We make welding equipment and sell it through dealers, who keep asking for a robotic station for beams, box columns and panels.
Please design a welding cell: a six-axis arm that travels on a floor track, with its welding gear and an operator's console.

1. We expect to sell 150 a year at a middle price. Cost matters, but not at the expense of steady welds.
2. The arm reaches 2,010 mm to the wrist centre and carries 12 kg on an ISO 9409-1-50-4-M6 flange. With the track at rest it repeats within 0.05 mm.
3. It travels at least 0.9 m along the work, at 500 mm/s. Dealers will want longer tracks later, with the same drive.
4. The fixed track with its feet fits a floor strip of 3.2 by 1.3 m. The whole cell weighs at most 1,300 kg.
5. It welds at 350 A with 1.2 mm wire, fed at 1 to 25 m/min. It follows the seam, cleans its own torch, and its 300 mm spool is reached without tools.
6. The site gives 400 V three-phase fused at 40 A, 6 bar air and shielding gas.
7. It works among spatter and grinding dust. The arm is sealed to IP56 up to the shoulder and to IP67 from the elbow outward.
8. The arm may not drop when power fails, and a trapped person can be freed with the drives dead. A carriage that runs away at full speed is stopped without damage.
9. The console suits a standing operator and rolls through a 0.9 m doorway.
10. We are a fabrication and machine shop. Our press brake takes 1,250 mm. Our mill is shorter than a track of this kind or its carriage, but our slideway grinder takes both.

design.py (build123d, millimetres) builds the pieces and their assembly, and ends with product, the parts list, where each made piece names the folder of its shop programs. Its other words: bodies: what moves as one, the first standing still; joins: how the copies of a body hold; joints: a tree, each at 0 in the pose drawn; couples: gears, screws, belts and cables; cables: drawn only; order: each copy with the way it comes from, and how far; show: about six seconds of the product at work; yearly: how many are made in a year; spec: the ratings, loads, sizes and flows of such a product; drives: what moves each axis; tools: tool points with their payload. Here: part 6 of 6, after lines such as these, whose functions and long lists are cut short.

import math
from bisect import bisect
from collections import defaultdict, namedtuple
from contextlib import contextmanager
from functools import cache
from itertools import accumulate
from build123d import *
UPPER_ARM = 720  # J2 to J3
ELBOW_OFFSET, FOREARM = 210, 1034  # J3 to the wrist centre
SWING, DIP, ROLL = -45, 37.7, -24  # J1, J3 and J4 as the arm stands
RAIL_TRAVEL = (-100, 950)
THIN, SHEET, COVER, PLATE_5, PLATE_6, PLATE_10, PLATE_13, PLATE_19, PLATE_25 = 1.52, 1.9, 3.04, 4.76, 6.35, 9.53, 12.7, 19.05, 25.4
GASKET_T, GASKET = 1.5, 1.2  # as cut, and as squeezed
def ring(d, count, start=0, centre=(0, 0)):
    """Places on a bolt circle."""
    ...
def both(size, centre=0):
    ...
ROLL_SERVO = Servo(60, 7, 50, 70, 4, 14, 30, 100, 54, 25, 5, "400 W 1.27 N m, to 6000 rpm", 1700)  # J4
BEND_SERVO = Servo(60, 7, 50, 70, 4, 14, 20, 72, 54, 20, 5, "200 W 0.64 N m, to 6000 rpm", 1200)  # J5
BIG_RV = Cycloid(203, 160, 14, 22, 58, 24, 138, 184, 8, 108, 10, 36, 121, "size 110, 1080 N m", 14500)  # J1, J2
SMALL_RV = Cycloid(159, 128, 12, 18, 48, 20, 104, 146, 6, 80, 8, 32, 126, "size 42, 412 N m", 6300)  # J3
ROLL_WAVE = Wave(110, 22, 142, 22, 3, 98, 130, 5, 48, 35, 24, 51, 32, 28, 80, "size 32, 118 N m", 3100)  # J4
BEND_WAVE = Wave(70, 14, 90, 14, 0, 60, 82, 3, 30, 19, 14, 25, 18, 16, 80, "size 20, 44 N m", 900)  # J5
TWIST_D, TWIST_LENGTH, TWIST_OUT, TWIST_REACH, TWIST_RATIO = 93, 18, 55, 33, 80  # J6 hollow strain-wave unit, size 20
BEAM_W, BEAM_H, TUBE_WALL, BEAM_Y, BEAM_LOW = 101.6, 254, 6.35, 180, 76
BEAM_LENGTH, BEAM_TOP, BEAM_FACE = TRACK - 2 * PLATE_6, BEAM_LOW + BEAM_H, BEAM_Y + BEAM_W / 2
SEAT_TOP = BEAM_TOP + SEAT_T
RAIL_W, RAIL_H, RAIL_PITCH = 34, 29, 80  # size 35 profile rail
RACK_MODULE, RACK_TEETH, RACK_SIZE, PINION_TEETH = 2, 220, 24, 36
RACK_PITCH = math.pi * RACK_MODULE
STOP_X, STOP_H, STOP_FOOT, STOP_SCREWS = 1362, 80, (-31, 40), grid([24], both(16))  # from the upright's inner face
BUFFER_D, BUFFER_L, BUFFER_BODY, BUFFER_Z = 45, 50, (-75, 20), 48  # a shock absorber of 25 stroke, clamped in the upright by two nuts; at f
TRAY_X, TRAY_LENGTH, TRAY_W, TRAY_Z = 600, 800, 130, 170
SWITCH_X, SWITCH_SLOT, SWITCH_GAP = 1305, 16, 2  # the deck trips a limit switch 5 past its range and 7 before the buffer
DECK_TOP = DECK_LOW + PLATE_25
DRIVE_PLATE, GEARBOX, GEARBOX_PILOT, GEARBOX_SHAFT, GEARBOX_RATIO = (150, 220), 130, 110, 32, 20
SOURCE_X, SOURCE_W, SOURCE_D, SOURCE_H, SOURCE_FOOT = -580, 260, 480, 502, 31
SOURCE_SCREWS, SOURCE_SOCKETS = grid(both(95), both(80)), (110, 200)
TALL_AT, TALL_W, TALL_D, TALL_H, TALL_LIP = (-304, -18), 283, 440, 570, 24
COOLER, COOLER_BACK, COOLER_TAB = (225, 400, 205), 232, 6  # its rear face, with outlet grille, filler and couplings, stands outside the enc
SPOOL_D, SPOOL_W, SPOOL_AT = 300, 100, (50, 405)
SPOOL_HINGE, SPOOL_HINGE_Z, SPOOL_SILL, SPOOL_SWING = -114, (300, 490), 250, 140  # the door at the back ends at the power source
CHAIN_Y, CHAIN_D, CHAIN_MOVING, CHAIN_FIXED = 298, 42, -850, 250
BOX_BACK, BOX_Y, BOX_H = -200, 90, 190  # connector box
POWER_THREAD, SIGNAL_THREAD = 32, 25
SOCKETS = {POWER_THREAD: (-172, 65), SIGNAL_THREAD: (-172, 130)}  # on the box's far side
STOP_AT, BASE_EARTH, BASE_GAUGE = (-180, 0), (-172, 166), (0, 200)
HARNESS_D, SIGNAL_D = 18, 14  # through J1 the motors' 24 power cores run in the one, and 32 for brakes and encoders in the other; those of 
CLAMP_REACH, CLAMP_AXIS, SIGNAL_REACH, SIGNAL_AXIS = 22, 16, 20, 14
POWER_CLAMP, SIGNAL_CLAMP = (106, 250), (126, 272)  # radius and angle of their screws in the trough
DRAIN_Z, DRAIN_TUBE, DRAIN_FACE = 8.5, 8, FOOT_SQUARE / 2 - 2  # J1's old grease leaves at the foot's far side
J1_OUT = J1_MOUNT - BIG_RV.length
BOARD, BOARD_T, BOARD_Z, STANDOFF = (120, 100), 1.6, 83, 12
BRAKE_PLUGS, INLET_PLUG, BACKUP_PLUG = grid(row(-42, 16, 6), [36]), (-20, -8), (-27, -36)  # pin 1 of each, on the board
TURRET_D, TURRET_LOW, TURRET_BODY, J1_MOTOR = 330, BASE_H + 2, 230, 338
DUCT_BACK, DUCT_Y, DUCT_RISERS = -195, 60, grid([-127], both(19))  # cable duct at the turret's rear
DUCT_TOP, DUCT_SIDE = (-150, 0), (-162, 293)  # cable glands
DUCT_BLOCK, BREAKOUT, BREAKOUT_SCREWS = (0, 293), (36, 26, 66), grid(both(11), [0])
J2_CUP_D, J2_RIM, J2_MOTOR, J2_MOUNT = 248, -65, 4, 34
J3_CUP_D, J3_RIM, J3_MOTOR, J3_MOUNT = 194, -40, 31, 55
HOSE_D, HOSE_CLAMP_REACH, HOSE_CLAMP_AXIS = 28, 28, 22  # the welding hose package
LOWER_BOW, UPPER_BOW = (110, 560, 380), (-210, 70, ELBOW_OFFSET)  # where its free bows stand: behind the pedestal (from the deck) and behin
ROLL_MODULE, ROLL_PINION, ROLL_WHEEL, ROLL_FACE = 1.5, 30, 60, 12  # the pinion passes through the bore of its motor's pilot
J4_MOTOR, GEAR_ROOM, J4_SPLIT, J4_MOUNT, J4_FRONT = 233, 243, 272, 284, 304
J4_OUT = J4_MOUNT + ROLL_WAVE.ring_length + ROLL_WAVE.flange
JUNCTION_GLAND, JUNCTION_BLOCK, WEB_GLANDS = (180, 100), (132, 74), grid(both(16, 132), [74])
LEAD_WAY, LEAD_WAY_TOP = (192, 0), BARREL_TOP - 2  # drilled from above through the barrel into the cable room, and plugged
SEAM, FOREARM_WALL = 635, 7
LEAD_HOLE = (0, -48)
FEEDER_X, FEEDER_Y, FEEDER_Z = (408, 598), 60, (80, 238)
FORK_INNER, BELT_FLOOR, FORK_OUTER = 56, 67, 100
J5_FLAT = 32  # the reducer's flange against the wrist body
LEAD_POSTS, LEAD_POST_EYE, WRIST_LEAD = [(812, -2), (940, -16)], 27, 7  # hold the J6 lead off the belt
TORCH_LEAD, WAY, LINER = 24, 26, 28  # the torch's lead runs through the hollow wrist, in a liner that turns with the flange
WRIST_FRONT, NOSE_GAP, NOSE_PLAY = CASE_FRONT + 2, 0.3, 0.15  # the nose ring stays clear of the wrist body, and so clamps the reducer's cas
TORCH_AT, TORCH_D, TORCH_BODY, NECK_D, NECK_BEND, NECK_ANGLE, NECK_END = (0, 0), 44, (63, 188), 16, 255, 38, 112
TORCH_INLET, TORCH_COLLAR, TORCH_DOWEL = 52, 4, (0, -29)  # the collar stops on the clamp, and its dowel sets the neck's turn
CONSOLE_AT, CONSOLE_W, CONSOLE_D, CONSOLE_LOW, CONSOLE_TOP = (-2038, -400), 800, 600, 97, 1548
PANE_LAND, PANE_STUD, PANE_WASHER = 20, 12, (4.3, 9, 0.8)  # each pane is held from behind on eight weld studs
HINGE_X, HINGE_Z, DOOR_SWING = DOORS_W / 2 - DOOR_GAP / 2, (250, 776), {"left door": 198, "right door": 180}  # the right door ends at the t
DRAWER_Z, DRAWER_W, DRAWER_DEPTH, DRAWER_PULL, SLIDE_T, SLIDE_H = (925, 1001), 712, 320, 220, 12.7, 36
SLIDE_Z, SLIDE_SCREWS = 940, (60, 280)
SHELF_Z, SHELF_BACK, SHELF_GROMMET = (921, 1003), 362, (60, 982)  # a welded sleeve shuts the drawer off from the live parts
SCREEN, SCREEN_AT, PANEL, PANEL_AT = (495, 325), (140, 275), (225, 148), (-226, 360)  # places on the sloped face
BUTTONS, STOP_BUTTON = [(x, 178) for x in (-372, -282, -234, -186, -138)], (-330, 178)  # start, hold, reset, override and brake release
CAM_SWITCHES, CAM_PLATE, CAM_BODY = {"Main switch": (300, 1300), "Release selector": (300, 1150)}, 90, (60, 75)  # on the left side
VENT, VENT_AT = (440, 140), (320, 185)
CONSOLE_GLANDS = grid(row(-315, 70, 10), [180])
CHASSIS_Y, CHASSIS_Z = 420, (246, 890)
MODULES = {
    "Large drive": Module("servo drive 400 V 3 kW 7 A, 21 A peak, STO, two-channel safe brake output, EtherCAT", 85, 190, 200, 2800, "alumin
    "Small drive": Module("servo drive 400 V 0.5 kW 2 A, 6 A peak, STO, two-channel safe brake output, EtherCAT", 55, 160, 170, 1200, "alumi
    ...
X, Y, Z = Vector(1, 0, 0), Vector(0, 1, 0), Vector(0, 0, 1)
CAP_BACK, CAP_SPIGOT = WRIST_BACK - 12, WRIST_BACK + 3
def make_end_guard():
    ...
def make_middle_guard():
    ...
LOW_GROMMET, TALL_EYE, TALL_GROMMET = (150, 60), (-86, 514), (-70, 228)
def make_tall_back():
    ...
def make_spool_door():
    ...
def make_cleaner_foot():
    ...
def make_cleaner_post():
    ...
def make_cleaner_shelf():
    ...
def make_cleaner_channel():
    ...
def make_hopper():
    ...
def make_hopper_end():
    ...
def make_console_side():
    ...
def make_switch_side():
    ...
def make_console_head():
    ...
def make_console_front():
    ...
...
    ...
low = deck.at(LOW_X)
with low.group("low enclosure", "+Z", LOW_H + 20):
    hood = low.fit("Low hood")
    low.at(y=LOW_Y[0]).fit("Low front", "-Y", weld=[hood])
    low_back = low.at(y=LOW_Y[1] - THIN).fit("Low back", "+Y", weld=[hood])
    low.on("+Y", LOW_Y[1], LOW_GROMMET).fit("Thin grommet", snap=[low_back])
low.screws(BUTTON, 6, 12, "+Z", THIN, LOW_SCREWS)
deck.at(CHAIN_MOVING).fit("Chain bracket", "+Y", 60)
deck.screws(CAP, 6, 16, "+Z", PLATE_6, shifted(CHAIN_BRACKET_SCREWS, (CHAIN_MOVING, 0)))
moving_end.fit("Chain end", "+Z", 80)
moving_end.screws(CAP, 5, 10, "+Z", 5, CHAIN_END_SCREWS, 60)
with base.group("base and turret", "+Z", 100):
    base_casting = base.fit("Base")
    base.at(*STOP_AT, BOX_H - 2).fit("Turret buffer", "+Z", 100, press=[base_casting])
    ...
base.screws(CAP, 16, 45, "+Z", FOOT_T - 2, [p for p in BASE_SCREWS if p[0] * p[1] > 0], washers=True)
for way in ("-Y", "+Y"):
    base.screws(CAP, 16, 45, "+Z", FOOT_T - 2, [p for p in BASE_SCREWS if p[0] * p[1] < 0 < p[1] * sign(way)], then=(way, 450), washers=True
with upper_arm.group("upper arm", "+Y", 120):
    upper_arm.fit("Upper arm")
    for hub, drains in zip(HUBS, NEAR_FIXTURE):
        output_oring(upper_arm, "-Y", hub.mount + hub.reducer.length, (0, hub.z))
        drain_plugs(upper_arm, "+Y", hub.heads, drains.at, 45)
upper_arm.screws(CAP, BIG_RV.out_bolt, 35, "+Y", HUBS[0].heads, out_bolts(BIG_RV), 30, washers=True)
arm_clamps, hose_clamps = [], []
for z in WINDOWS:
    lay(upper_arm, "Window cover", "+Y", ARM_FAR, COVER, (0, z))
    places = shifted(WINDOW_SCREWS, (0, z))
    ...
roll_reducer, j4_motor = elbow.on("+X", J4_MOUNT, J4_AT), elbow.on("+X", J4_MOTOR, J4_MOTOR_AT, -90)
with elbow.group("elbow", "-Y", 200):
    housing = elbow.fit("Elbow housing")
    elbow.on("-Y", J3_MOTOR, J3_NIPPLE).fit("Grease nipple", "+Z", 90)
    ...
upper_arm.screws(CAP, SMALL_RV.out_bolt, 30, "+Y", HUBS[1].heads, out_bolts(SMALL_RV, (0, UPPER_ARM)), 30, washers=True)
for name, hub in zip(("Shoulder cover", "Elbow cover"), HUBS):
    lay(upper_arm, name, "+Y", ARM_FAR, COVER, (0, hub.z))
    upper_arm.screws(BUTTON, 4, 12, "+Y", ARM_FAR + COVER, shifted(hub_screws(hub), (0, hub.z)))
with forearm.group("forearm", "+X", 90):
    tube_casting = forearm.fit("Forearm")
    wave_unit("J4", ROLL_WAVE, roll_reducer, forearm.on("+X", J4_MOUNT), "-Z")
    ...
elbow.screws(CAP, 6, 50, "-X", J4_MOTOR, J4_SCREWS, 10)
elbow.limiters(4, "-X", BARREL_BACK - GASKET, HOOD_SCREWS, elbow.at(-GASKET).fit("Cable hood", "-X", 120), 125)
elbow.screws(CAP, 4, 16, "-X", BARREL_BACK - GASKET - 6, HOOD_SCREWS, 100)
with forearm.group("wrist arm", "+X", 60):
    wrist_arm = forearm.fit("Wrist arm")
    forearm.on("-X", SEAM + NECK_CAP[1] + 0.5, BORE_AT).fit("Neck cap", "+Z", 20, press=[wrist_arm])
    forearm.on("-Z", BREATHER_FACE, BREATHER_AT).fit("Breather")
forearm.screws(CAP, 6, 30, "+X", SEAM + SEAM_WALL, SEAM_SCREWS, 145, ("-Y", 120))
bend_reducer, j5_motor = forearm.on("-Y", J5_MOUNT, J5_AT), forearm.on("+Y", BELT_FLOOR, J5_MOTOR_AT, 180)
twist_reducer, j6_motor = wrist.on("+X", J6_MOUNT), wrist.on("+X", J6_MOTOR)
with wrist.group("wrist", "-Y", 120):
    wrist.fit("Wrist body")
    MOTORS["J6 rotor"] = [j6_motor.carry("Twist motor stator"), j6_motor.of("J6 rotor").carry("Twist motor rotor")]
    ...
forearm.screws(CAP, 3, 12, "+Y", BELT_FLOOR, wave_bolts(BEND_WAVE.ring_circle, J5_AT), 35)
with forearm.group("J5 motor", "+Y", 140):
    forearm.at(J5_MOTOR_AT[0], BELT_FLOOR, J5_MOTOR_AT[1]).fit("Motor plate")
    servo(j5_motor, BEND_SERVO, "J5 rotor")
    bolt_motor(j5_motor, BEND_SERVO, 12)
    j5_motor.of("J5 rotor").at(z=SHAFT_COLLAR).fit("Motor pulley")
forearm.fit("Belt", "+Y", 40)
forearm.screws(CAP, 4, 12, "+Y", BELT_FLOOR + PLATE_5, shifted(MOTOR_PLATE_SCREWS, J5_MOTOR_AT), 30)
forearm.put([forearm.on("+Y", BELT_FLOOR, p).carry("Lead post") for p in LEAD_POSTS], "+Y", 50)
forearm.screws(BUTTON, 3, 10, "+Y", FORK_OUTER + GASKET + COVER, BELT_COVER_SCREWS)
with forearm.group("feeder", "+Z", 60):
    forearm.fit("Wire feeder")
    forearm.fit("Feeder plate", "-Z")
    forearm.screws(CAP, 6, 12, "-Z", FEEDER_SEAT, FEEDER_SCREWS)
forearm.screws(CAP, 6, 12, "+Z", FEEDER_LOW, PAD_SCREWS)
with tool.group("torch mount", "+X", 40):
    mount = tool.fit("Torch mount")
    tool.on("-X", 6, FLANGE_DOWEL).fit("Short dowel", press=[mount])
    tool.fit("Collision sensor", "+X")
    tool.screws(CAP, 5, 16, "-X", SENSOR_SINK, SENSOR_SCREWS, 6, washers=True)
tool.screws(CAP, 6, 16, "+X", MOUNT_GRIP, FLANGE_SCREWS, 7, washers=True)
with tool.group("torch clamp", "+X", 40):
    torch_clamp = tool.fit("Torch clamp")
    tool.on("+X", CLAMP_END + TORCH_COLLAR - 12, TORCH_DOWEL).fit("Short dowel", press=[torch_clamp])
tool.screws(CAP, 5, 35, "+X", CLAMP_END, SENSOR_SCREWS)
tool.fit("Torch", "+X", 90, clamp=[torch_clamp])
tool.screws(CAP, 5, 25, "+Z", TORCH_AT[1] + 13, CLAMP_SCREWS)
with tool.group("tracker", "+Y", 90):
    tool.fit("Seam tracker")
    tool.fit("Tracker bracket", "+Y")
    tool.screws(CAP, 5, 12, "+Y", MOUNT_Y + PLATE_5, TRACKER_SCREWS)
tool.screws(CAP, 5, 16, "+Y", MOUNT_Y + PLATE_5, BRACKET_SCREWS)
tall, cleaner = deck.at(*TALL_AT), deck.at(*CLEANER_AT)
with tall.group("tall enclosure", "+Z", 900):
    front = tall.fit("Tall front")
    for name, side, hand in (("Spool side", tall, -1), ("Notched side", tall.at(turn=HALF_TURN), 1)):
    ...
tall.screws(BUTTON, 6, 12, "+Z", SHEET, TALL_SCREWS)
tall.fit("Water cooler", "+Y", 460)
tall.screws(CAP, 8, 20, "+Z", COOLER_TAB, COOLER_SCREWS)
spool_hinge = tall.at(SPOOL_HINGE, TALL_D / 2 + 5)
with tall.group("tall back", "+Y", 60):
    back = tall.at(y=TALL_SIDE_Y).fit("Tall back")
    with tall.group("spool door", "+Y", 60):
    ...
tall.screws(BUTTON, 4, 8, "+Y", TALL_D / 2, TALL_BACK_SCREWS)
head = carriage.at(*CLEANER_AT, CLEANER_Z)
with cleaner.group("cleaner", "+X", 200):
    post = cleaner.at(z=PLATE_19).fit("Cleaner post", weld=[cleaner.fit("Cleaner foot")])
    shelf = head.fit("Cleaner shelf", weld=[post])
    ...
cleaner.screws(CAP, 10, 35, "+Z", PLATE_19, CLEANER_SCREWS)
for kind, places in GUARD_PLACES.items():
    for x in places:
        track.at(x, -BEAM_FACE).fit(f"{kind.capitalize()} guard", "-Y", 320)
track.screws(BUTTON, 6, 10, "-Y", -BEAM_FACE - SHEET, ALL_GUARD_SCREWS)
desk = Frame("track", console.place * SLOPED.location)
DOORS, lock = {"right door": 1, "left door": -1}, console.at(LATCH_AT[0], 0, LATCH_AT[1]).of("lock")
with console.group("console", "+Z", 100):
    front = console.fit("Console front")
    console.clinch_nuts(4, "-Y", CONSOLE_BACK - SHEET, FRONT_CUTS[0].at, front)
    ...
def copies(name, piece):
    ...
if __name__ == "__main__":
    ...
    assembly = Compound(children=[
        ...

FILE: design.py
        *copies("Water cooler", make_cooler()),  # Water cooler
        *copies("Tall back", make_tall_back()),  # Tall back
        *copies("Spool door", make_spool_door()),  # Spool door
        *copies("Fixed friction leaf", make_frame_leaf()),  # Fixed friction leaf
        *copies("Moving friction leaf", make_door_leaf()),  # Moving friction leaf
        *copies("Cleaner foot", make_cleaner_foot()),  # Cleaner foot
        *copies("Cleaner post", make_cleaner_post()),  # Cleaner post
        *copies("Cleaner shelf", make_cleaner_shelf()),  # Cleaner shelf
        *copies("Cleaner channel", make_cleaner_channel()),  # Cleaner channel
        *copies("Hopper", make_hopper()),  # Hopper
        *copies("Hopper end", make_hopper_end()),  # Hopper end
        *copies("Torch cleaner", make_torch_cleaner()),  # Torch cleaner
        *copies("End guard", make_end_guard()),  # End guard
        *copies("Middle guard", make_middle_guard()),  # Middle guard
        *copies("Console front", make_console_front()),  # Console front
        *copies("Mullion", make_mullion()),  # Mullion
        *copies("Console brace", make_console_brace()),  # Console brace
        *copies("Console head", make_console_head()),  # Console head
        *copies("Switch side", make_switch_side()),  # Switch side
        *copies("Console side", make_console_side()),  # Console side
        *copies("Door stop", make_door_stop()),  # Door stop
        *copies("Chassis", make_chassis()),  # Chassis
        *copies("Drawer bearer", make_drawer_bearer()),  # Drawer bearer
        *copies("Drawer shelf", make_drawer_shelf()),  # Drawer shelf
        *copies("Drawer roof", make_drawer_roof()),  # Drawer roof
        *copies("Large drive", make_module(MODULES["Large drive"])),  # Large drive
        *copies("Small drive", make_module(MODULES["Small drive"])),  # Small drive
        *copies("Braking resistor", make_module(MODULES["Braking resistor"])),  # Braking resistor
        *copies("Breaker", make_module(MODULES["Breaker"])),  # Breaker
        *copies("Contactor", make_module(MODULES["Contactor"])),  # Contactor
        *copies("Drive breaker", make_module(MODULES["Drive breaker"])),  # Drive breaker
        *copies("Encoder battery", make_module(MODULES["Encoder battery"])),  # Encoder battery
        *copies("Supply", make_module(MODULES["Supply"])),  # Supply
        *copies("Fuse block", make_module(MODULES["Fuse block"])),  # Fuse block
        *copies("PLC", make_module(MODULES["PLC"])),  # PLC
        *copies("Earth block", make_module(MODULES["Earth block"])),  # Earth block
        *copies("Mains filter", make_module(MODULES["Mains filter"])),  # Mains filter
        *copies("Welder breaker", make_module(MODULES["Welder breaker"])),  # Welder breaker
        *copies("Supply breaker", make_module(MODULES["Supply breaker"])),  # Supply breaker
        *copies("Wrist breaker", make_module(MODULES["Wrist breaker"])),  # Wrist breaker
        *copies("Release battery", make_module(MODULES["Release battery"])),  # Release battery
        *copies("Safety relay", make_module(MODULES["Safety relay"])),  # Safety relay
        *copies("Computer", make_module(MODULES["Computer"])),  # Computer
        *copies("Right door", make_right_door()),  # Right door
        *copies("Frame leaf", make_frame_leaf()),  # Frame leaf
        *copies("Door leaf", make_door_leaf()),  # Door leaf
        *copies("Door tongue", make_door_tongue()),  # Door tongue
        *copies("Pane stud", make_weld_stud()),  # Pane stud
        *copies("Pane", make_pane()),  # Pane
        *copies("Pane washer", make_washer(*PANE_WASHER)),  # Pane washer
        *copies("Pane nut", make_nut(4, True)),  # Pane nut
        *copies("Left door", make_left_door()),  # Left door
        *copies("Door lock", make_door_lock()),  # Door lock
        *copies("Lock spindle", make_lock_spindle()),  # Lock spindle
        *copies("Lock cam", make_lock_cam()),  # Lock cam
        *copies("Drawer", make_drawer()),  # Drawer
        *copies("Drawer front", make_drawer_front()),  # Drawer front
        *copies("Drawer knob", make_knob()),  # Drawer knob
        *copies("Outer slide", make_outer_slide()),  # Outer slide
        *copies("Inner slide", make_inner_slide()),  # Inner slide
        *copies("Castor", make_castor()),  # Castor
        *copies("Castor nut", make_nut(12, locking=True)),  # Castor nut
        *copies("Eye bolt", make_eye_bolt()),  # Eye bolt
        *copies("Eye nut", make_nut(10, locking=True)),  # Eye nut
        *copies("Filter fan", make_filter_fan()),  # Filter fan
        *copies("Main switch", make_cam_switch(64)),  # Main switch
        *copies("Release selector", make_cam_switch(32)),  # Release selector
        *copies("Main screen", make_screen_case(SCREENS["Main screen"])),  # Main screen
        *copies("Main screen tape", make_screen_tape(SCREENS["Main screen"])),  # Main screen tape
        *copies("Main screen glass", make_screen_glass(SCREENS["Main screen"])),  # Main screen glass
        *copies("Panel screen", make_screen_case(SCREENS["Panel screen"])),  # Panel screen
        *copies("Panel screen tape", make_screen_tape(SCREENS["Panel screen"])),  # Panel screen tape
        *copies("Panel screen glass", make_screen_glass(SCREENS["Panel screen"])),  # Panel screen glass
        *copies("Push button", make_button(22)),  # Push button
        *copies("Stop button", make_button(36)),  # Stop button
        *copies("Button nut", make_lock_nut(22)),  # Button nut
        *copies("Console back", make_console_back()),  # Console back
        *copies("Button screw M3x6", make_screw(BUTTON, 3, 6)),  # Button screw M3x6
        *copies("Button screw M3x10", make_screw(BUTTON, 3, 10)),  # Button screw M3x10
        *copies("Button screw M4x6", make_screw(BUTTON, 4, 6)),  # Button screw M4x6
        *copies("Button screw M4x8", make_screw(BUTTON, 4, 8)),  # Button screw M4x8
        *copies("Button screw M4x10", make_screw(BUTTON, 4, 10)),  # Button screw M4x10
        *copies("Button screw M4x12", make_screw(BUTTON, 4, 12)),  # Button screw M4x12
        *copies("Button screw M5x12", make_screw(BUTTON, 5, 12)),  # Button screw M5x12
        *copies("Button screw M6x10", make_screw(BUTTON, 6, 10)),  # Button screw M6x10
        *copies("Button screw M6x12", make_screw(BUTTON, 6, 12)),  # Button screw M6x12
        *copies("Button screw M6x16", make_screw(BUTTON, 6, 16)),  # Button screw M6x16
        *copies("Cap screw M3x10", make_screw(CAP, 3, 10)),  # Cap screw M3x10
        *copies("Cap screw M3x12", make_screw(CAP, 3, 12)),  # Cap screw M3x12
        *copies("Cap screw M3x16", make_screw(CAP, 3, 16)),  # Cap screw M3x16
        *copies("Cap screw M4x12", make_screw(CAP, 4, 12)),  # Cap screw M4x12
        *copies("Cap screw M4x16", make_screw(CAP, 4, 16)),  # Cap screw M4x16
        *copies("Cap screw M4x35", make_screw(CAP, 4, 35)),  # Cap screw M4x35
        *copies("Cap screw M5x10", make_screw(CAP, 5, 10)),  # Cap screw M5x10
        *copies("Cap screw M5x12", make_screw(CAP, 5, 12)),  # Cap screw M5x12
        *copies("Cap screw M5x16", make_screw(CAP, 5, 16)),  # Cap screw M5x16
        *copies("Cap screw M5x20", make_screw(CAP, 5, 20)),  # Cap screw M5x20
        *copies("Cap screw M5x25", make_screw(CAP, 5, 25)),  # Cap screw M5x25
        *copies("Cap screw M5x35", make_screw(CAP, 5, 35)),  # Cap screw M5x35
        *copies("Cap screw M6x12", make_screw(CAP, 6, 12)),  # Cap screw M6x12
        *copies("Cap screw M6x16", make_screw(CAP, 6, 16)),  # Cap screw M6x16
        *copies("Cap screw M6x20", make_screw(CAP, 6, 20)),  # Cap screw M6x20
        *copies("Cap screw M6x30", make_screw(CAP, 6, 30)),  # Cap screw M6x30
        *copies("Cap screw M6x40", make_screw(CAP, 6, 40)),  # Cap screw M6x40
        *copies("Cap screw M6x50", make_screw(CAP, 6, 50)),  # Cap screw M6x50
        *copies("Cap screw M6x70", make_screw(CAP, 6, 70)),  # Cap screw M6x70
        *copies("Cap screw M8x16", make_screw(CAP, 8, 16)),  # Cap screw M8x16
        *copies("Cap screw M8x20", make_screw(CAP, 8, 20)),  # Cap screw M8x20
        *copies("Cap screw M8x25", make_screw(CAP, 8, 25)),  # Cap screw M8x25
        *copies("Cap screw M8x30", make_screw(CAP, 8, 30)),  # Cap screw M8x30
        *copies("Cap screw M8x35", make_screw(CAP, 8, 35)),  # Cap screw M8x35
        *copies("Cap screw M10x25", make_screw(CAP, 10, 25)),  # Cap screw M10x25
        *copies("Cap screw M10x30", make_screw(CAP, 10, 30)),  # Cap screw M10x30
        *copies("Cap screw M10x35", make_screw(CAP, 10, 35)),  # Cap screw M10x35
        *copies("Cap screw M12x35", make_screw(CAP, 12, 35)),  # Cap screw M12x35
        *copies("Cap screw M16x45", make_screw(CAP, 16, 45)),  # Cap screw M16x45
    ])


def hinge(name, on, frame, way, travel=None, **more):
    return {"name": name, "type": "hinge", "on": on, "moves": frame.body, "at": frame.point(0, 0, 0), "axis": frame.way(way), **({"range": travel} if travel else {}), **more}


def follows(follower, drive, ratio, between, **more):
    return {"follows": follower, "drive": drive, "ratio": ratio, "between": between, **more}


def drive(joint, rated, peak, speed):
    return {"joint": joint, "by": MOTORS[f"{joint} rotor"], "rated": rated, "peak": peak, "speed": speed, "brake": True}


def cable(d, finish, *points):
    return {"d": d, "finish": finish, "through": list(points)}


def into_plug(rotor):
    return PLUGS[rotor].via(44, 0, 30, "-X")


def terminal(name, copy, end, way):
    """On the upper (1) or lower (-1) terminal of a unit on the console's chassis."""
    m = MODULES[name]
    x, z = m.at[copy]
    return console.via(x, CHASSIS_Y - m.d - 10, z + end * (m.h / 2 - 14), way)


def jumper(d, start, end):
    """Out from one terminal, along in front of the units, and in to another."""
    first, last = terminal(*start, "-Y"), terminal(*end, "+Y")
    a, b = (Vector(x, min(first[1][1], last[1][1], CONSOLE_AT[1] + 280), z) for x, _, z in (first[1], last[1]))
    along, radius = (b - a).normalized(), min(4 * d, (b - a).length / 2)
    turns = [a + along * radius, b - along * radius][: 1 + ((b - a).length > 10 * d)]
    return cable(d, RUBBER, first, *[track.via(*(p - Y * radius), along) for p in turns], last)


def to_the_head(start, x):
    """From the chassis, and up behind the drawer's sleeve."""
    return [terminal(*start, "-Y"), console.via(x, 240, 615, "+Z"), console.via(x, BEHIND_SHELF, 900, "+Z"), console.via(x, BEHIND_SHELF, 1040, "+Z")]


def to_desk(start, x, at, depth):
    return cable(5, RUBBER, *to_the_head(start, x), desk.via(*at, -depth, "+Z"))


def cam_switch(name, side, way):
    y, z = CAM_SWITCHES[name]
    return console.via(CAM_BODY[1] - CONSOLE_W / 2, y + 15 * side, z + 15 * side, way)


def to_gland(gland, start):
    """From the chassis, under it and out through the console's back."""
    x, z = CONSOLE_GLANDS[gland]
    drop = [console.via(x, 160, 480, "-Z")] if MODULES[start[0]].at[0][1] > 400 else []
    return [terminal(*start, "-Y"), *drop, console.via(x, 235, z + 65, (0, 0.3, -1)), console.via(x, 420, z, "+Y"), console.via(x, CONSOLE_D + 30, z, "+Y")]


def on_the_floor(lane, d):
    return track.via(-400, 830 - 22 * lane, d / 2 + 1, "+X")


def to_the_track(gland, start, d):
    return [*to_gland(gland, start), console.via(CONSOLE_GLANDS[gland][0] + 300, 830 - 22 * gland - CONSOLE_AT[1], d / 2 + 1, "+X"), on_the_floor(gland, d)]


def into_chain(name, *start):
    d, y, z = LANES[name]
    return cable(d, EARTH if name == "earth" else RUBBER, *start, fixed_end.via(-130, y, CHAIN_Z + z, "+X"), fixed_end.via(-20, y, CHAIN_Z + z, "+X"))


def out_of_chain(name, *end):
    d, y, z = LANES[name]
    return cable(d, EARTH if name == "earth" else RUBBER, moving_end.via(-20, y, CHAIN_Z + z, "-X"), *end)


def lug(name, way="-X"):
    return EARTHS[name].via(*EARTH_LUG, way)


def earth_wire(name, *between):
    return cable(4, EARTH, terminal("Earth block", 0, -1, "-Y"), *between, lug(name))


def round_the_column(radius, angle, z, turn):
    (x, y), (dx, dy) = ring(2 * radius, 1, angle)[0], ring(2, 1, angle + 90 * turn)[0]
    return base.via(x, y, z, (dx, dy, 0))


def through_j1(radius, clamp, riser):
    """A loop that rolls round the column in its own lane, from a clamp in the trough to a gland under the turret's duct."""
    return [round_the_column(radius, 218, 42, 1), clamp, round_the_column(radius, 326, 27, 1), base.via(radius, 0, 97, "+Z"), *[round_the_column(radius, angle, 167, -1) for angle in (326, 270)],
            round_the_column(radius, 200, 138, -1), turret.via(*riser, TURRET_LOW - 24, "+Z"), turret.via(*riser, TURRET_LOW + 10, "+Z"),
            turret.via(riser[0] - 4, riser[1] * 0.8, DUCT_BLOCK[1] - BREAKOUT[1] / 2, (-0.3, -riser[1] / 70, 1))]

def wrist_lead(side):
    """From the elbow's cable room, up into the barrel, and through the J4 reducer's sleeve and the forearm."""
    return [elbow.via(JUNCTION_BLOCK[0] + BREAKOUT[0] / 2, 26 + side, JUNCTION_BLOCK[1] + 6, "+X"), elbow.via(LEAD_WAY[0], side, 140, "+Z"), elbow.via(LEAD_WAY[0], side, ELBOW_OFFSET - 34, "+Z"),
            elbow.via(J4_MOTOR - 7, side, ELBOW_OFFSET, "+X"), forearm.via(J4_OUT + 10, side, 0, "+X"), forearm.via(470, side, 26, "+X"), forearm.via(SEAM - 25, side, LEAD_HOLE[1], "+X"),
            forearm.via(SEAM + 24, side, LEAD_HOLE[1], "+X")]


LEAD, EARTH, CHAIN_Z = "#e0661e plastic", "#7fb023 plastic", CHAIN_D / 2 + 7
CHAIN_BEND = (DECK_TOP + PLATE_6 - TRAY_Z - COVER) / 2
BEHIND_SHELF, SPLICE = SHELF_BACK + 33, (-146, 5, 104)
DRIVE_FEEDS = [(10, ("Drive breaker", k // 2), ("Large drive", k)) for k in range(4)] + [(8, ("Wrist breaker", 0), ("Small drive", k)) for k in range(3)]
SOURCE_BACK = SOURCE_D / 2 + 16
LANES = {  # what lies in the energy chain, tied at both its ends: diameter, and place in the section
    "rail": (10, -21, 3), "work": (16, -19, -14), "welder": (14, -2, -15), "arm power": (HARNESS_D, 16, -13), "control": (10, -9, 3), "arm signals": (SIGNAL_D, 18, 4),
    "cleaner": (10, 3, 3), "gas": (8, -15, 16), "air": (8, -4, 16), "earth": (6, 7, 16),
}
TRUNK = {"welder": (3, ("Welder breaker", 0, -1)), "rail": (5, ("Large drive", 2, -1)), "arm power": (6, ("Large drive", 3, -1)), "arm signals": (7, ("Small drive", 0, -1)),
         "control": (8, ("PLC", 0, -1)), "cleaner": (9, ("PLC", 0, -1))}  # gland, and terminal
# Supply rails
#   400 V three-phase, 40 A (27 A drawn), in 10 mm2: mains lead, main switch, breaker, filter, two contactors in series, and from there the branch breakers
#   400 V, 2 x 20 A, in 2.5 mm2: each drive breaker feeds two of the drives of rail and J1 to J3 (7 A, 21 A peak)
#   400 V, 10 A, in 1.5 mm2: the wrist breaker feeds the drives of J4 to J6 (2 A, 6 A peak)
#   400 V, 25 A (21 A drawn), in 4 mm2: from the welder breaker, through the energy chain, to the power source and on to the water cooler
#   24 V, 20 A (16 A drawn): from the supply breaker and the supply, by the fuse block, to computer, PLC, safety relay, screens, fans, switches, sensors, feeder, cleaner and the release battery's charger
#   24 V for the seven brakes, 6 A (4.1 A drawn): from the fuse block, through two of the safety relay's contacts in series, to each drive's brake output, which switches the plus side and is monitored;
#     then by the release selector to the rail's brake, and by the brake board to the arm's six. All their returns are at 0 V, so a core that chafes through shuts its brake.
#   3.6 V: from the brake board's cell to the arm's six encoders, and from the console's encoder battery to the rail's, while the mains is off
#   Welding current, 350 A: from the power source through the hose package and the torch lead; back from the work table by the work lead, through the energy chain. The torch mount insulates it from the arm.
#   Earth: by a 10 mm2 conductor beside the mains lead to the earth block, and from there to a stud each on console, doors, drawer, back, track, deck and the arm's base; a core of each motor lead earths its link
# Each motor has a hybrid lead (phases, earth, brake, encoder) from its drive. The arm's six run as one power and one signal cable to the base's sockets and through J1, and on by harness and breakouts.
# The stop button, the limit switches, the collision sensor and the site's light curtains trip the safety relay. The drives stop on a ramp and shut their brakes; after 0.4 s the relay cuts the brakes' rail
# whatever they have done, and 0.1 s later, when the brakes hold, it drops the drives' STO inputs and both contactors. Only the reset button restores it.
# While the override button is held, the relay passes over the limit switches and the collision sensor, and the axis is jogged clear at 25 mm/s.
# With the drives dead, the release selector's key puts one brake on the release button, which opens it from the release battery for as long as it is held; J2 and J3 are slung first.
# The PLC works the feeder, the gas valve and the cleaner; the seam tracker reports to the computer.
CABLES = [
    cable(16, RUBBER, console.via(CONSOLE_GLANDS[1][0], 950, 9, "-Y"), *[console.via(CONSOLE_GLANDS[1][0], y, CONSOLE_GLANDS[1][1], "-Y") for y in (CONSOLE_D + 30, CONSOLE_D - 30)],
          *[console.via(CONSOLE_GLANDS[1][0], 490, z, "+Z") for z in (260, 1200)], console.via(CONSOLE_GLANDS[1][0], 395, 1315, "-Y"), cam_switch("Main switch", 1, "-X")),
    cable(16, RUBBER, cam_switch("Main switch", -1, "+X"), console.via(-250, 290, 1205, "-Z"), *[console.via(-375, BEHIND_SHELF - 5, z, "-Z") for z in (1020, 910)], console.via(-365, 255, 640, "-Z"),
          terminal("Breaker", 0, 1, "+Y")),
    jumper(16, ("Breaker", 0, -1), ("Mains filter", 0, 1)),
    jumper(16, ("Mains filter", 0, -1), ("Contactor", 0, -1)),
    jumper(16, ("Contactor", 0, 1), ("Contactor", 1, -1)),
    jumper(14, ("Contactor", 1, 1), ("Welder breaker", 0, 1)),
    *[jumper(14, ("Contactor", 1, 1), (*breaker, -1)) for breaker in (("Drive breaker", 0), ("Drive breaker", 1), ("Wrist breaker", 0))],
    *[jumper(d, (*breaker, 1), (*unit, -1)) for d, breaker, unit in DRIVE_FEEDS],
    cable(6, RUBBER, terminal("Braking resistor", 0, -1, "-Y"), console.via(330, 215, 660, "-Y"), console.via(200, 165, 650, "-X"), terminal("Large drive", 3, -1, "+Y")),
    jumper(10, ("Mains filter", 0, -1), ("Supply breaker", 0, -1)),
    jumper(6, ("Supply breaker", 0, 1), ("Supply", 0, -1)),
    jumper(6, ("Supply", 0, 1), ("Fuse block", 0, 1)),
    jumper(5, ("Fuse block", 0, -1), ("Safety relay", 0, 1)),
    jumper(5, ("Safety relay", 0, -1), ("Contactor", 1, -1)),
    jumper(6, ("Safety relay", 0, 1), ("Large drive", 3, -1)),  # STO and the brakes' rail
    *[jumper(6, (*a[2], 1), (*b[2], 1)) for a, b in zip(DRIVE_FEEDS, DRIVE_FEEDS[1:])],  # the same from drive to drive, with EtherCAT
    jumper(4, ("Encoder battery", 0, 1), ("Large drive", 2, -1)),
    jumper(5, ("Fuse block", 0, -1), ("PLC", 0, 1)),
    jumper(5, ("Fuse block", 0, -1), ("Release battery", 0, 1)),  # keeps it charged
    jumper(5, ("PLC", 0, -1), ("Computer", 0, 1)),
    jumper(5, ("PLC", 0, 1), ("Small drive", 2, -1)),
    to_desk(("Computer", 0, 1), 350, SCREEN_AT, 42),
    to_desk(("PLC", 0, 1), 330, PANEL_AT, 42),
    *[to_desk(start, -17, p, 45) for start, places in ((("PLC", 0, 1), BUTTONS[:2]), (("Safety relay", 0, 1), [STOP_BUTTON, *BUTTONS[2:4]]), (("Release battery", 0, 1), BUTTONS[4:])) for p in places],
    cable(5, RUBBER, desk.via(*BUTTONS[4], -45, "-Z"), console.via(-240, 200, 1150, (-0.3, 1, 0)), cam_switch("Release selector", -1, "-X")),
    cable(8, RUBBER, terminal("Large drive", 2, 1, "-Y"), console.via(-90, 185, 856, "+Z"), console.via(-90, 220, 891, "+Y"), console.via(-90, 355, 891, "+Y"), console.via(-90, BEHIND_SHELF, 931, "+Z"),
          console.via(-90, BEHIND_SHELF, 1040, "+Z"), cam_switch("Release selector", 1, "-X")),
    *[cable(5, RUBBER, terminal("Fuse block", 0, -1, "-Y"), console.via(hand * 60, 220, 300, "-Z"), console.via(hand * (CONSOLE_W / 2 - 50), 200, VENT_AT[1], (hand, 0, 0))) for hand in (-1, 1)],
    # Earth
    cable(10, EARTH, *to_gland(0, ("Earth block", 0, -1)), console.via(CONSOLE_GLANDS[0][0], 950, 6, "+Y")),
    earth_wire("console", console.via(-330, 320, 200, "-Z")),
    earth_wire("back", console.via(-325, 330, 250, "-Z"), console.via(-300, 430, 215, "+Y"), console.via(-285, 560, 220, "+Y")),
    earth_wire("left door", console.via(-335, 150, 240, "-Y"), console.via(-350, 50, 330, "-Y")),
    earth_wire("right door", console.via(0, 120, 200, "+X"), console.via(350, 50, 330, "-Y")),
    earth_wire("drawer", console.via(-30, 215, 480, "+Z"), console.via(-30, 240, 615, "+Z"), console.via(-30, BEHIND_SHELF, 900, "+Z"), console.via(SHELF_GROMMET[0], SHELF_BACK + 5, SHELF_GROMMET[1], "-Y"),
               console.via(85, 342, SHELF_GROMMET[1], "+X"), console.via(190, 342, SHELF_GROMMET[1], "+X"), console.via(210, 342, 962, "-Z"), console.via(190, 342, 942, "-X")),
    cable(10, EARTH, *to_the_track(2, ("Earth block", 0, -1), 10), track.via(-110, 470, 140, (1, -0.6, 0.3)), track.via(0, 380, 125, (0, -1, -0.3)), lug("track")),
    into_chain("earth", lug("track", "+X"), track.via(10, 360, 170, "+Z")),
    out_of_chain("earth", deck.via(-920, 313, 95, "+Z"), deck.via(-790, 310, 90, (1, 0, -0.5)), lug("deck")),
    cable(6, EARTH, lug("deck", "+X"), deck.via(-700, 290, 20, "+X"), deck.via(-200, 290, 90, "+X"), base.via(BASE_EARTH[0] + 45, 230, -60, "+Z"), base.via(BASE_EARTH[0] + 35, 125, 215, "-Y"), lug("base")),
    *[into_chain(name, *to_the_track(gland, start, LANES[name][0])) for name, (gland, start) in TRUNK.items()],
    *[into_chain(name, on_the_floor(-k, LANES[name][0])) for k, name in enumerate(("work", "gas", "air"))],
    cable(CHAIN_D, NYLON, fixed_end.via(-16, 0, CHAIN_Z, "+X"), fixed_end.via(130, 0, CHAIN_Z, "+X"), fixed_end.via(130 + CHAIN_BEND, 0, CHAIN_Z + CHAIN_BEND, "+Z"), fixed_end.via(130, 0, CHAIN_Z + 2 * CHAIN_BEND, "-X"),
          moving_end.via(-16, 0, CHAIN_Z, "-X")),
    *[cable(5, RUBBER, *to_gland(4, ("Safety relay", 0, -1)), console.via(300, 1000, 4, "+X"), track.via(x - 150, 600, 4, "+X"), track.via(x, 400, 4, "-Y"), track.via(x, 100, 4, "-Y"), track.via(x, 0, 120, "+Z"),
            track.via(x, 0, BEAM_TOP + PLATE_6 + SWITCH_Z[0], "+Z")) for x in both(SWITCH_X)],
    # On the carriage
    out_of_chain("rail", low.via(20, 277, 90, "+Z"), low.via(110, 290, 110, (1, 0, -0.5)), low.via(LOW_GROMMET[0], 225, LOW_GROMMET[1], "-Y"), low.via(160, 160, 40, (0.2, -1, -0.4)),
                 low.via(175, 20, 25, "-Y"), low.via(185, -60, 60, (0, -0.6, 1)), into_plug("rail rotor")),
    *[out_of_chain(name, deck.via(back, CHAIN_Y + LANES[name][1], 130, "+Z"), source.via(x - 130, 350, z + 50, "+X"), source.via(x, SOURCE_BACK, z, "-Y"))
      for name, back, x, z in (("welder", -975, -70, SOURCE_SOCKETS[0]), ("control", -965, -70, SOURCE_SOCKETS[1]), ("work", -985, 70, SOURCE_SOCKETS[0]), ("gas", -945, 70, SOURCE_SOCKETS[1]))],
    # From here on, all keeps under the sweep of the spool's door
    *[out_of_chain(name, deck.via(-955, 395 - z, 45 + z, "+Y"), deck.via(-860, 480 - z, 60 + z, "+X"), deck.via(-240, 400 - z, 130 + z, "+X"), base.via(x, 290 + z, up - 150, "+Z"), base.via(x, BOX_Y + 52, up, "-Y"))
      for name, z, (x, up) in (("arm power", -10, SOCKETS[POWER_THREAD]), ("arm signals", 10, SOCKETS[SIGNAL_THREAD]))],
    *[out_of_chain(name, deck.via(-935, 298, 110 + z, "+Z"), deck.via(-500, 350, 90 + z, "+X"), deck.via(300, 240, 90 + z, "+X"), cleaner.via(70, 170, 260 + z, (0.4, -0.3, 1)), head.via(150, 110, 90 + z, (0.1, -0.4, 1)),
                   head.via(160, 34, 160 + z, "-Y")) for name, z in (("cleaner", 0), ("air", 24))],
    cable(16, RUBBER, tall.via(-70, COOLER_BACK + 14, COOLER[2] - 28, "+Y"), source.via(138, SOURCE_BACK + 62, 188, "-X"), source.via(70, SOURCE_BACK, SOURCE_SOCKETS[1], "-Y")),
    cable(6, RUBBER, tall.via(TALL_GROMMET[0], SPOOL_AT[0], SPOOL_AT[1] - SPOOL_D / 2 + 20, (0, 1, -0.3)), tall.via(TALL_GROMMET[0], TALL_D / 2, TALL_GROMMET[1], (0, 1, -0.1)), deck.via(-220, 360, 205, "+X")),
    # The hose package holds the current cable, wire conduit, gas and water hoses and the feeder's and sensors' leads in one sleeve
    # Only the upper arm's two clamps hold it. The free bow below them is the slack for J1 and J2, and the one above them for J3 and J4; it is fitted untwisted with J4 at zero.
    # The sleeve is spiral-reinforced polyurethane with a 2 mm wall, so that the upper bow stands by itself
    cable(HOSE_D, LEAD, source.via(70, SOURCE_BACK, SOURCE_SOCKETS[1], "+Y"), deck.via(-400, 366, 200, "+X"), deck.via(-220, 360, 205, "+X"), deck.via(*LOWER_BOW, (0.15, 0, 1)), turret.via(0, 230, 330, "+X"),
          *[clamp.via(HOSE_CLAMP_REACH, 0, HOSE_CLAMP_AXIS, "+Y") for clamp in hose_clamps], upper_arm.via(-110, 160, UPPER_ARM, (-0.2, 0, 1)),
          elbow.via(*UPPER_BOW, (0.3, -0.2, 1)), forearm.via(FEEDER_INLET[0] - 30, 0, FEEDER_INLET[1], "+X"), forearm.via(FEEDER_INLET[0], 0, FEEDER_INLET[1], "+X")),
    # The torch's lead holds the wire's liner, current, gas, water and the sensors' cores. It runs through the wrist into the torch's rear, and its bow is the slack that J5 needs.
    cable(TORCH_LEAD, LEAD, forearm.via(FEEDER_X[1] + 12, 0, FEEDER_OUTLET, "+X"), forearm.via(700, 100, 122, (0.05, 1, 0)), forearm.via(795, 205, 112, "+X"), forearm.via(885, 105, 92, (0.05, -1, -0.25)),
          forearm.via(905, 25, 45, (0.5, -0.6, -0.7)), wrist.via(CAP_BACK + 4, 0, 0, "+X"), tool.via(TORCH_INLET, *TORCH_AT, "+X")),
    cable(4, LEAD, tool.via(TORCH_INLET + 5, -LINER / 2, 0, "-Y"), tool.via(42, -44, -22, (-0.6, 0, -1)), tool.via(*SENSOR_SOCKET, "+Y")),
    cable(4, LEAD, tool.via(TORCH_INLET + 5, 0, LINER / 2, "+Z"), tool.via(44, 8, 54, "+Z"), tool.via(64, 12, 72, "+X")),
    # Inside the arm
    cable(HARNESS_D, LEAD, base.via(SOCKETS[POWER_THREAD][0], BOX_Y - 12, SOCKETS[POWER_THREAD][1], "-Y"), base.via(-143, -10, 60, (0.4, -1, -0.1)),
          *through_j1(POWER_CLAMP[0] + CLAMP_REACH, power_clamp.via(CLAMP_REACH, 0, CLAMP_AXIS, "+Y"), DUCT_RISERS[0])),
    cable(SIGNAL_D, LEAD, base.via(SOCKETS[SIGNAL_THREAD][0], BOX_Y - 12, SOCKETS[SIGNAL_THREAD][1], "-Y"), base.via(*SPLICE, (0.5, -1, -0.6)),
          *through_j1(SIGNAL_CLAMP[0] - SIGNAL_REACH, signal_clamp.via(SIGNAL_REACH, 0, SIGNAL_AXIS, "-Y"), DUCT_RISERS[1])),
    *[cable(3, LEAD, board.via(x, y, BOARD_T + 12, "+Z"), base.via(*SPLICE, (1, -y / 100 - x / 25, 0))) for x, y in (*BRAKE_PLUGS, INLET_PLUG, BACKUP_PLUG)],
    cable(DRAIN_TUBE, NYLON, drain.via(0, 0, 16, "+Z"), base.via(0, 28, 48, "-Z"), base.via(0, 68, DRAIN_Z, "+Y"), outlet.via(0, 0, -8, "+Z")),
    cable(10, LEAD, turret.via(*DUCT_TOP, DUCT_BLOCK[1] + BREAKOUT[1] / 2, "+Z"), into_plug("J1 rotor")),
    cable(10, LEAD, turret.via(DUCT_SIDE[0], -BREAKOUT[0] / 2, DUCT_SIDE[1], "-Y"), turret.via(DUCT_SIDE[0], -85, DUCT_SIDE[1], "-Y"), turret.via(-90, -132, 275, (1, -0.2, 0)), turret.via(60, -130, 268, (1, 0.2, 0)), into_plug("J2 rotor")),
    # The loop behind the elbow lets J3 run through its range
    cable(HARNESS_D, LEAD, turret.via(DUCT_SIDE[0], BREAKOUT[0] / 2, DUCT_SIDE[1], "+Y"), turret.via(DUCT_SIDE[0], 82, DUCT_SIDE[1], "+Y"), turret_clamp.via(CLAMP_REACH, 85, CLAMP_AXIS + 4, "-Y"),
          turret_clamp.via(CLAMP_REACH, 0, CLAMP_AXIS, "-Y"), upper_arm.via(-40, 185, -50, (0.6, 0, 1)), *[clamp.via(CLAMP_REACH, 0, CLAMP_AXIS, "+Y") for clamp in arm_clamps],
          upper_arm.via(20, 205, UPPER_ARM - 30, (0.15, 0.45, 1)), upper_arm.via(115, 245, UPPER_ARM + 35, "+X"), junction_gland.via(0, 0, 95, "-Z"), junction_gland.via(0, 0, -8, "-Z"),
          junction_block.via(BREAKOUT[0] / 2, 7, BREAKOUT[2] - 6, (-0.79, -0.53, 0.3))),
    cable(10, LEAD, elbow.via(WEB_GLANDS[0][0], J3_MOUNT + GASKET - BREAKOUT[2], WEB_GLANDS[0][1], "-Y"), elbow.via(WEB_GLANDS[0][0], -100, WEB_GLANDS[0][1], "-Y"), elbow.via(102, -140, 37, (-0.35, 0, -1)), into_plug("J3 rotor")),
    cable(7, LEAD, elbow.via(WEB_GLANDS[1][0], J3_MOUNT + GASKET - BREAKOUT[2], WEB_GLANDS[1][1], "-Y"), elbow.via(WEB_GLANDS[1][0], -64, WEB_GLANDS[1][1], "-Y"), elbow.via(WEB_GLANDS[1][0], -90, 105, "+Z"),
          j4_motor.via(ROLL_SERVO.flange / 2 + 6, 0, 15 - ROLL_SERVO.body, "-X")),
    cable(WRIST_LEAD, LEAD, *wrist_lead(4), j5_motor.via(BEND_SERVO.flange / 2 + 6, 6, 10 - BEND_SERVO.body, "-X")),
    cable(WRIST_LEAD, LEAD, *wrist_lead(-4), forearm.via(696.5, 32, -36, (0, 1, 0.1)), forearm.via(696.5, 68, -32, (0, 1, 0.1)), forearm.via(722, BELT_FLOOR + LEAD_POST_EYE, -19, (1, 0, 0.4)),
          *[forearm.via(x, BELT_FLOOR + LEAD_POST_EYE, z, "+X") for x, z in LEAD_POSTS], forearm.via(FOREARM - 22, 96.5, 0, "+X"), forearm.via(FOREARM, 74.5, 0, "-Y"), twist_plug.via(0, 0, TWIST_PLUG_L, "-Z")),
]
DOOR_CATCHES = {"left door": dict(holds_by=["Lock cam-1", "Mullion-1"], after={"lock": 90}), "right door": dict(holds_by=["Door tongue-1", "Left door-1"], after={"lock": 90, "left door": 90})}

product = {
    "name": "Robotic arc welding cell: six-axis arm on a floor track",
    "yearly": 150,

    "pieces": PIECES,
    "bodies": dict(BODIES),
    "joins": JOINS,
    # Each axis has its own whole range. The controller's work envelope keeps the arm off the cleaner, the enclosures, the guard and the floor, and J1 below +120 degrees
    "joints": [
        {"name": "rail", "type": "slide", "on": "track", "moves": "carriage", "at": [0, BEAM_Y, SEAT_TOP + RAIL_H / 2], "axis": [1, 0, 0], "range": list(RAIL_TRAVEL)},
        hinge("J1", "carriage", turret.at(z=J1_OUT + BIG_RV.length / 2), "+Z", both(170, -SWING)),
        hinge("J2", "turret", upper_arm.at(y=J2_MOUNT + BIG_RV.length / 2), "+Y", (-90, 155)),
        hinge("J3", "upper arm", elbow.at(y=J3_MOUNT + SMALL_RV.length / 2), "+Y", (-98 - DIP, 82 - DIP)),
        hinge("J4", "elbow", forearm.at(J4_OUT - ROLL_WAVE.flange / 2), "+X", both(170, -ROLL)),
        hinge("J5", "forearm", wrist.at(y=J5_FLAT + BEND_WAVE.flange / 2), "+Y", both(119)),
        hinge("J6", "wrist", flange.at(WRIST_FRONT), "+X", both(220)),
        hinge("rail pinion", "carriage", pinion, "+Z"),
        hinge("rail rotor", "carriage", rail_motor.of("rail rotor"), "+Z"),
        hinge("J1 rotor", "turret", j1_motor.of("J1 rotor"), "-Z"),
        hinge("J2 rotor", "turret", j2_motor.of("J2 rotor"), "+Z"),
        hinge("J3 rotor", "elbow", j3_motor.of("J3 rotor"), "+Z"),
        hinge("J4 wave", "elbow", roll_reducer.of("J4 wave"), "+Z"),
        hinge("J4 rotor", "elbow", j4_motor.of("J4 rotor"), "+Z"),
        hinge("J5 wave", "forearm", bend_reducer.of("J5 wave"), "-Z"),
        hinge("J5 rotor", "forearm", j5_motor.of("J5 rotor"), "+Z"),
        hinge("J6 rotor", "wrist", j6_motor.of("J6 rotor"), "+Z"),
        *[hinge(name, "track", console.at(hand * HINGE_X, -5, DOOR_Z).of(name), (0, 0, hand), (0, DOOR_SWING[name]), **DOOR_CATCHES[name]) for name, hand in DOORS.items()],
        hinge("spool door", "carriage", spool_hinge.at(z=SPOOL_AT[1]).of("spool door"), "+Z", (0, SPOOL_SWING), holds_by=["Moving friction leaf-1", "Fixed friction leaf-1"]),
        hinge("lock", "left door", lock, "+Y", holds_by=["Lock spindle-1", "Door lock-1"]),  # its own stops allow a quarter turn
        {"name": "drawer", "type": "slide", "on": "track", "moves": "drawer", "at": console.point(0, DRAWER_DEPTH / 2, SLIDE_Z), "axis": [0, -1, 0], "range": [0, DRAWER_PULL]},
    ],
    "couples": [
        follows("rail pinion", "rail", 360 / (RACK_PITCH * PINION_TEETH), ["Rail pinion-1", "Rack-1"]),
        follows("rail rotor", "rail pinion", GEARBOX_RATIO, MESHES["rail"], unit=True),
        follows("J1 rotor", "J1", -BIG_RV.ratio, MESHES["J1"], unit=True),
        follows("J2 rotor", "J2", BIG_RV.ratio, MESHES["J2"], unit=True),
        follows("J3 rotor", "J3", -SMALL_RV.ratio, MESHES["J3"], unit=True),
        follows("J4 wave", "J4", -ROLL_WAVE.ratio, MESHES["J4"], unit=True),
        follows("J4 rotor", "J4 wave", -ROLL_WHEEL / ROLL_PINION, ["Roll pinion-1", "Roll wheel-1"]),
        follows("J5 wave", "J5", -BEND_WAVE.ratio, MESHES["J5"], unit=True),
        {"follows": "J5 rotor", "drive": "J5 wave", "between": ["Motor pulley-1", "Reducer pulley-1"], "belt": "Belt-1"},
        follows("J6 rotor", "J6", -TWIST_RATIO, MESHES["J6"], unit=True),
    ],
    # The lesser of the reducer's rating and the motor's torque through its gearing, at 80 per cent (70 for a strain wave)
    "drives": [drive("rail", 5300, 6900, 500), drive("J1", 1080, 2700, 148), drive("J2", 1080, 2700, 148), drive("J3", 412, 1030, 150),
               drive("J4", 118, 300, 200), drive("J5", 35, 74, 360), drive("J6", 18, 53, 450)],
    "tools": [{"on": "Tool flange-1", "at": tool.point(0, 0, 0), "payload_kg": 12}],
    "cables": CABLES,
    "order": ORDER,
    "show": [
        {"move": {"J1": -40, "J2": 25, "J3": -10, "J4": 24, "J5": 25, "J6": 40}, "seconds": 1.5},
        {"move": {"rail": 900}, "seconds": 2.5, "steady": True},
        {"move": {"rail": 0, "J1": 0, "J2": 0, "J3": 0, "J4": 0, "J5": 0, "J6": 0}, "seconds": 1.5},
    ],
    # It stands by itself; in service its six feet are anchored to the floor
    "spec": {"grams": 1100000, "volts": 400, "watts": 18500,
             "loads": [{"on": "End stop-1", "newtons": 20000, "way": [-1, 0, 0], "at": [-STOP_X, -BEAM_Y, SEAT_TOP + PLATE_19 + BUFFER_Z]}]},
}
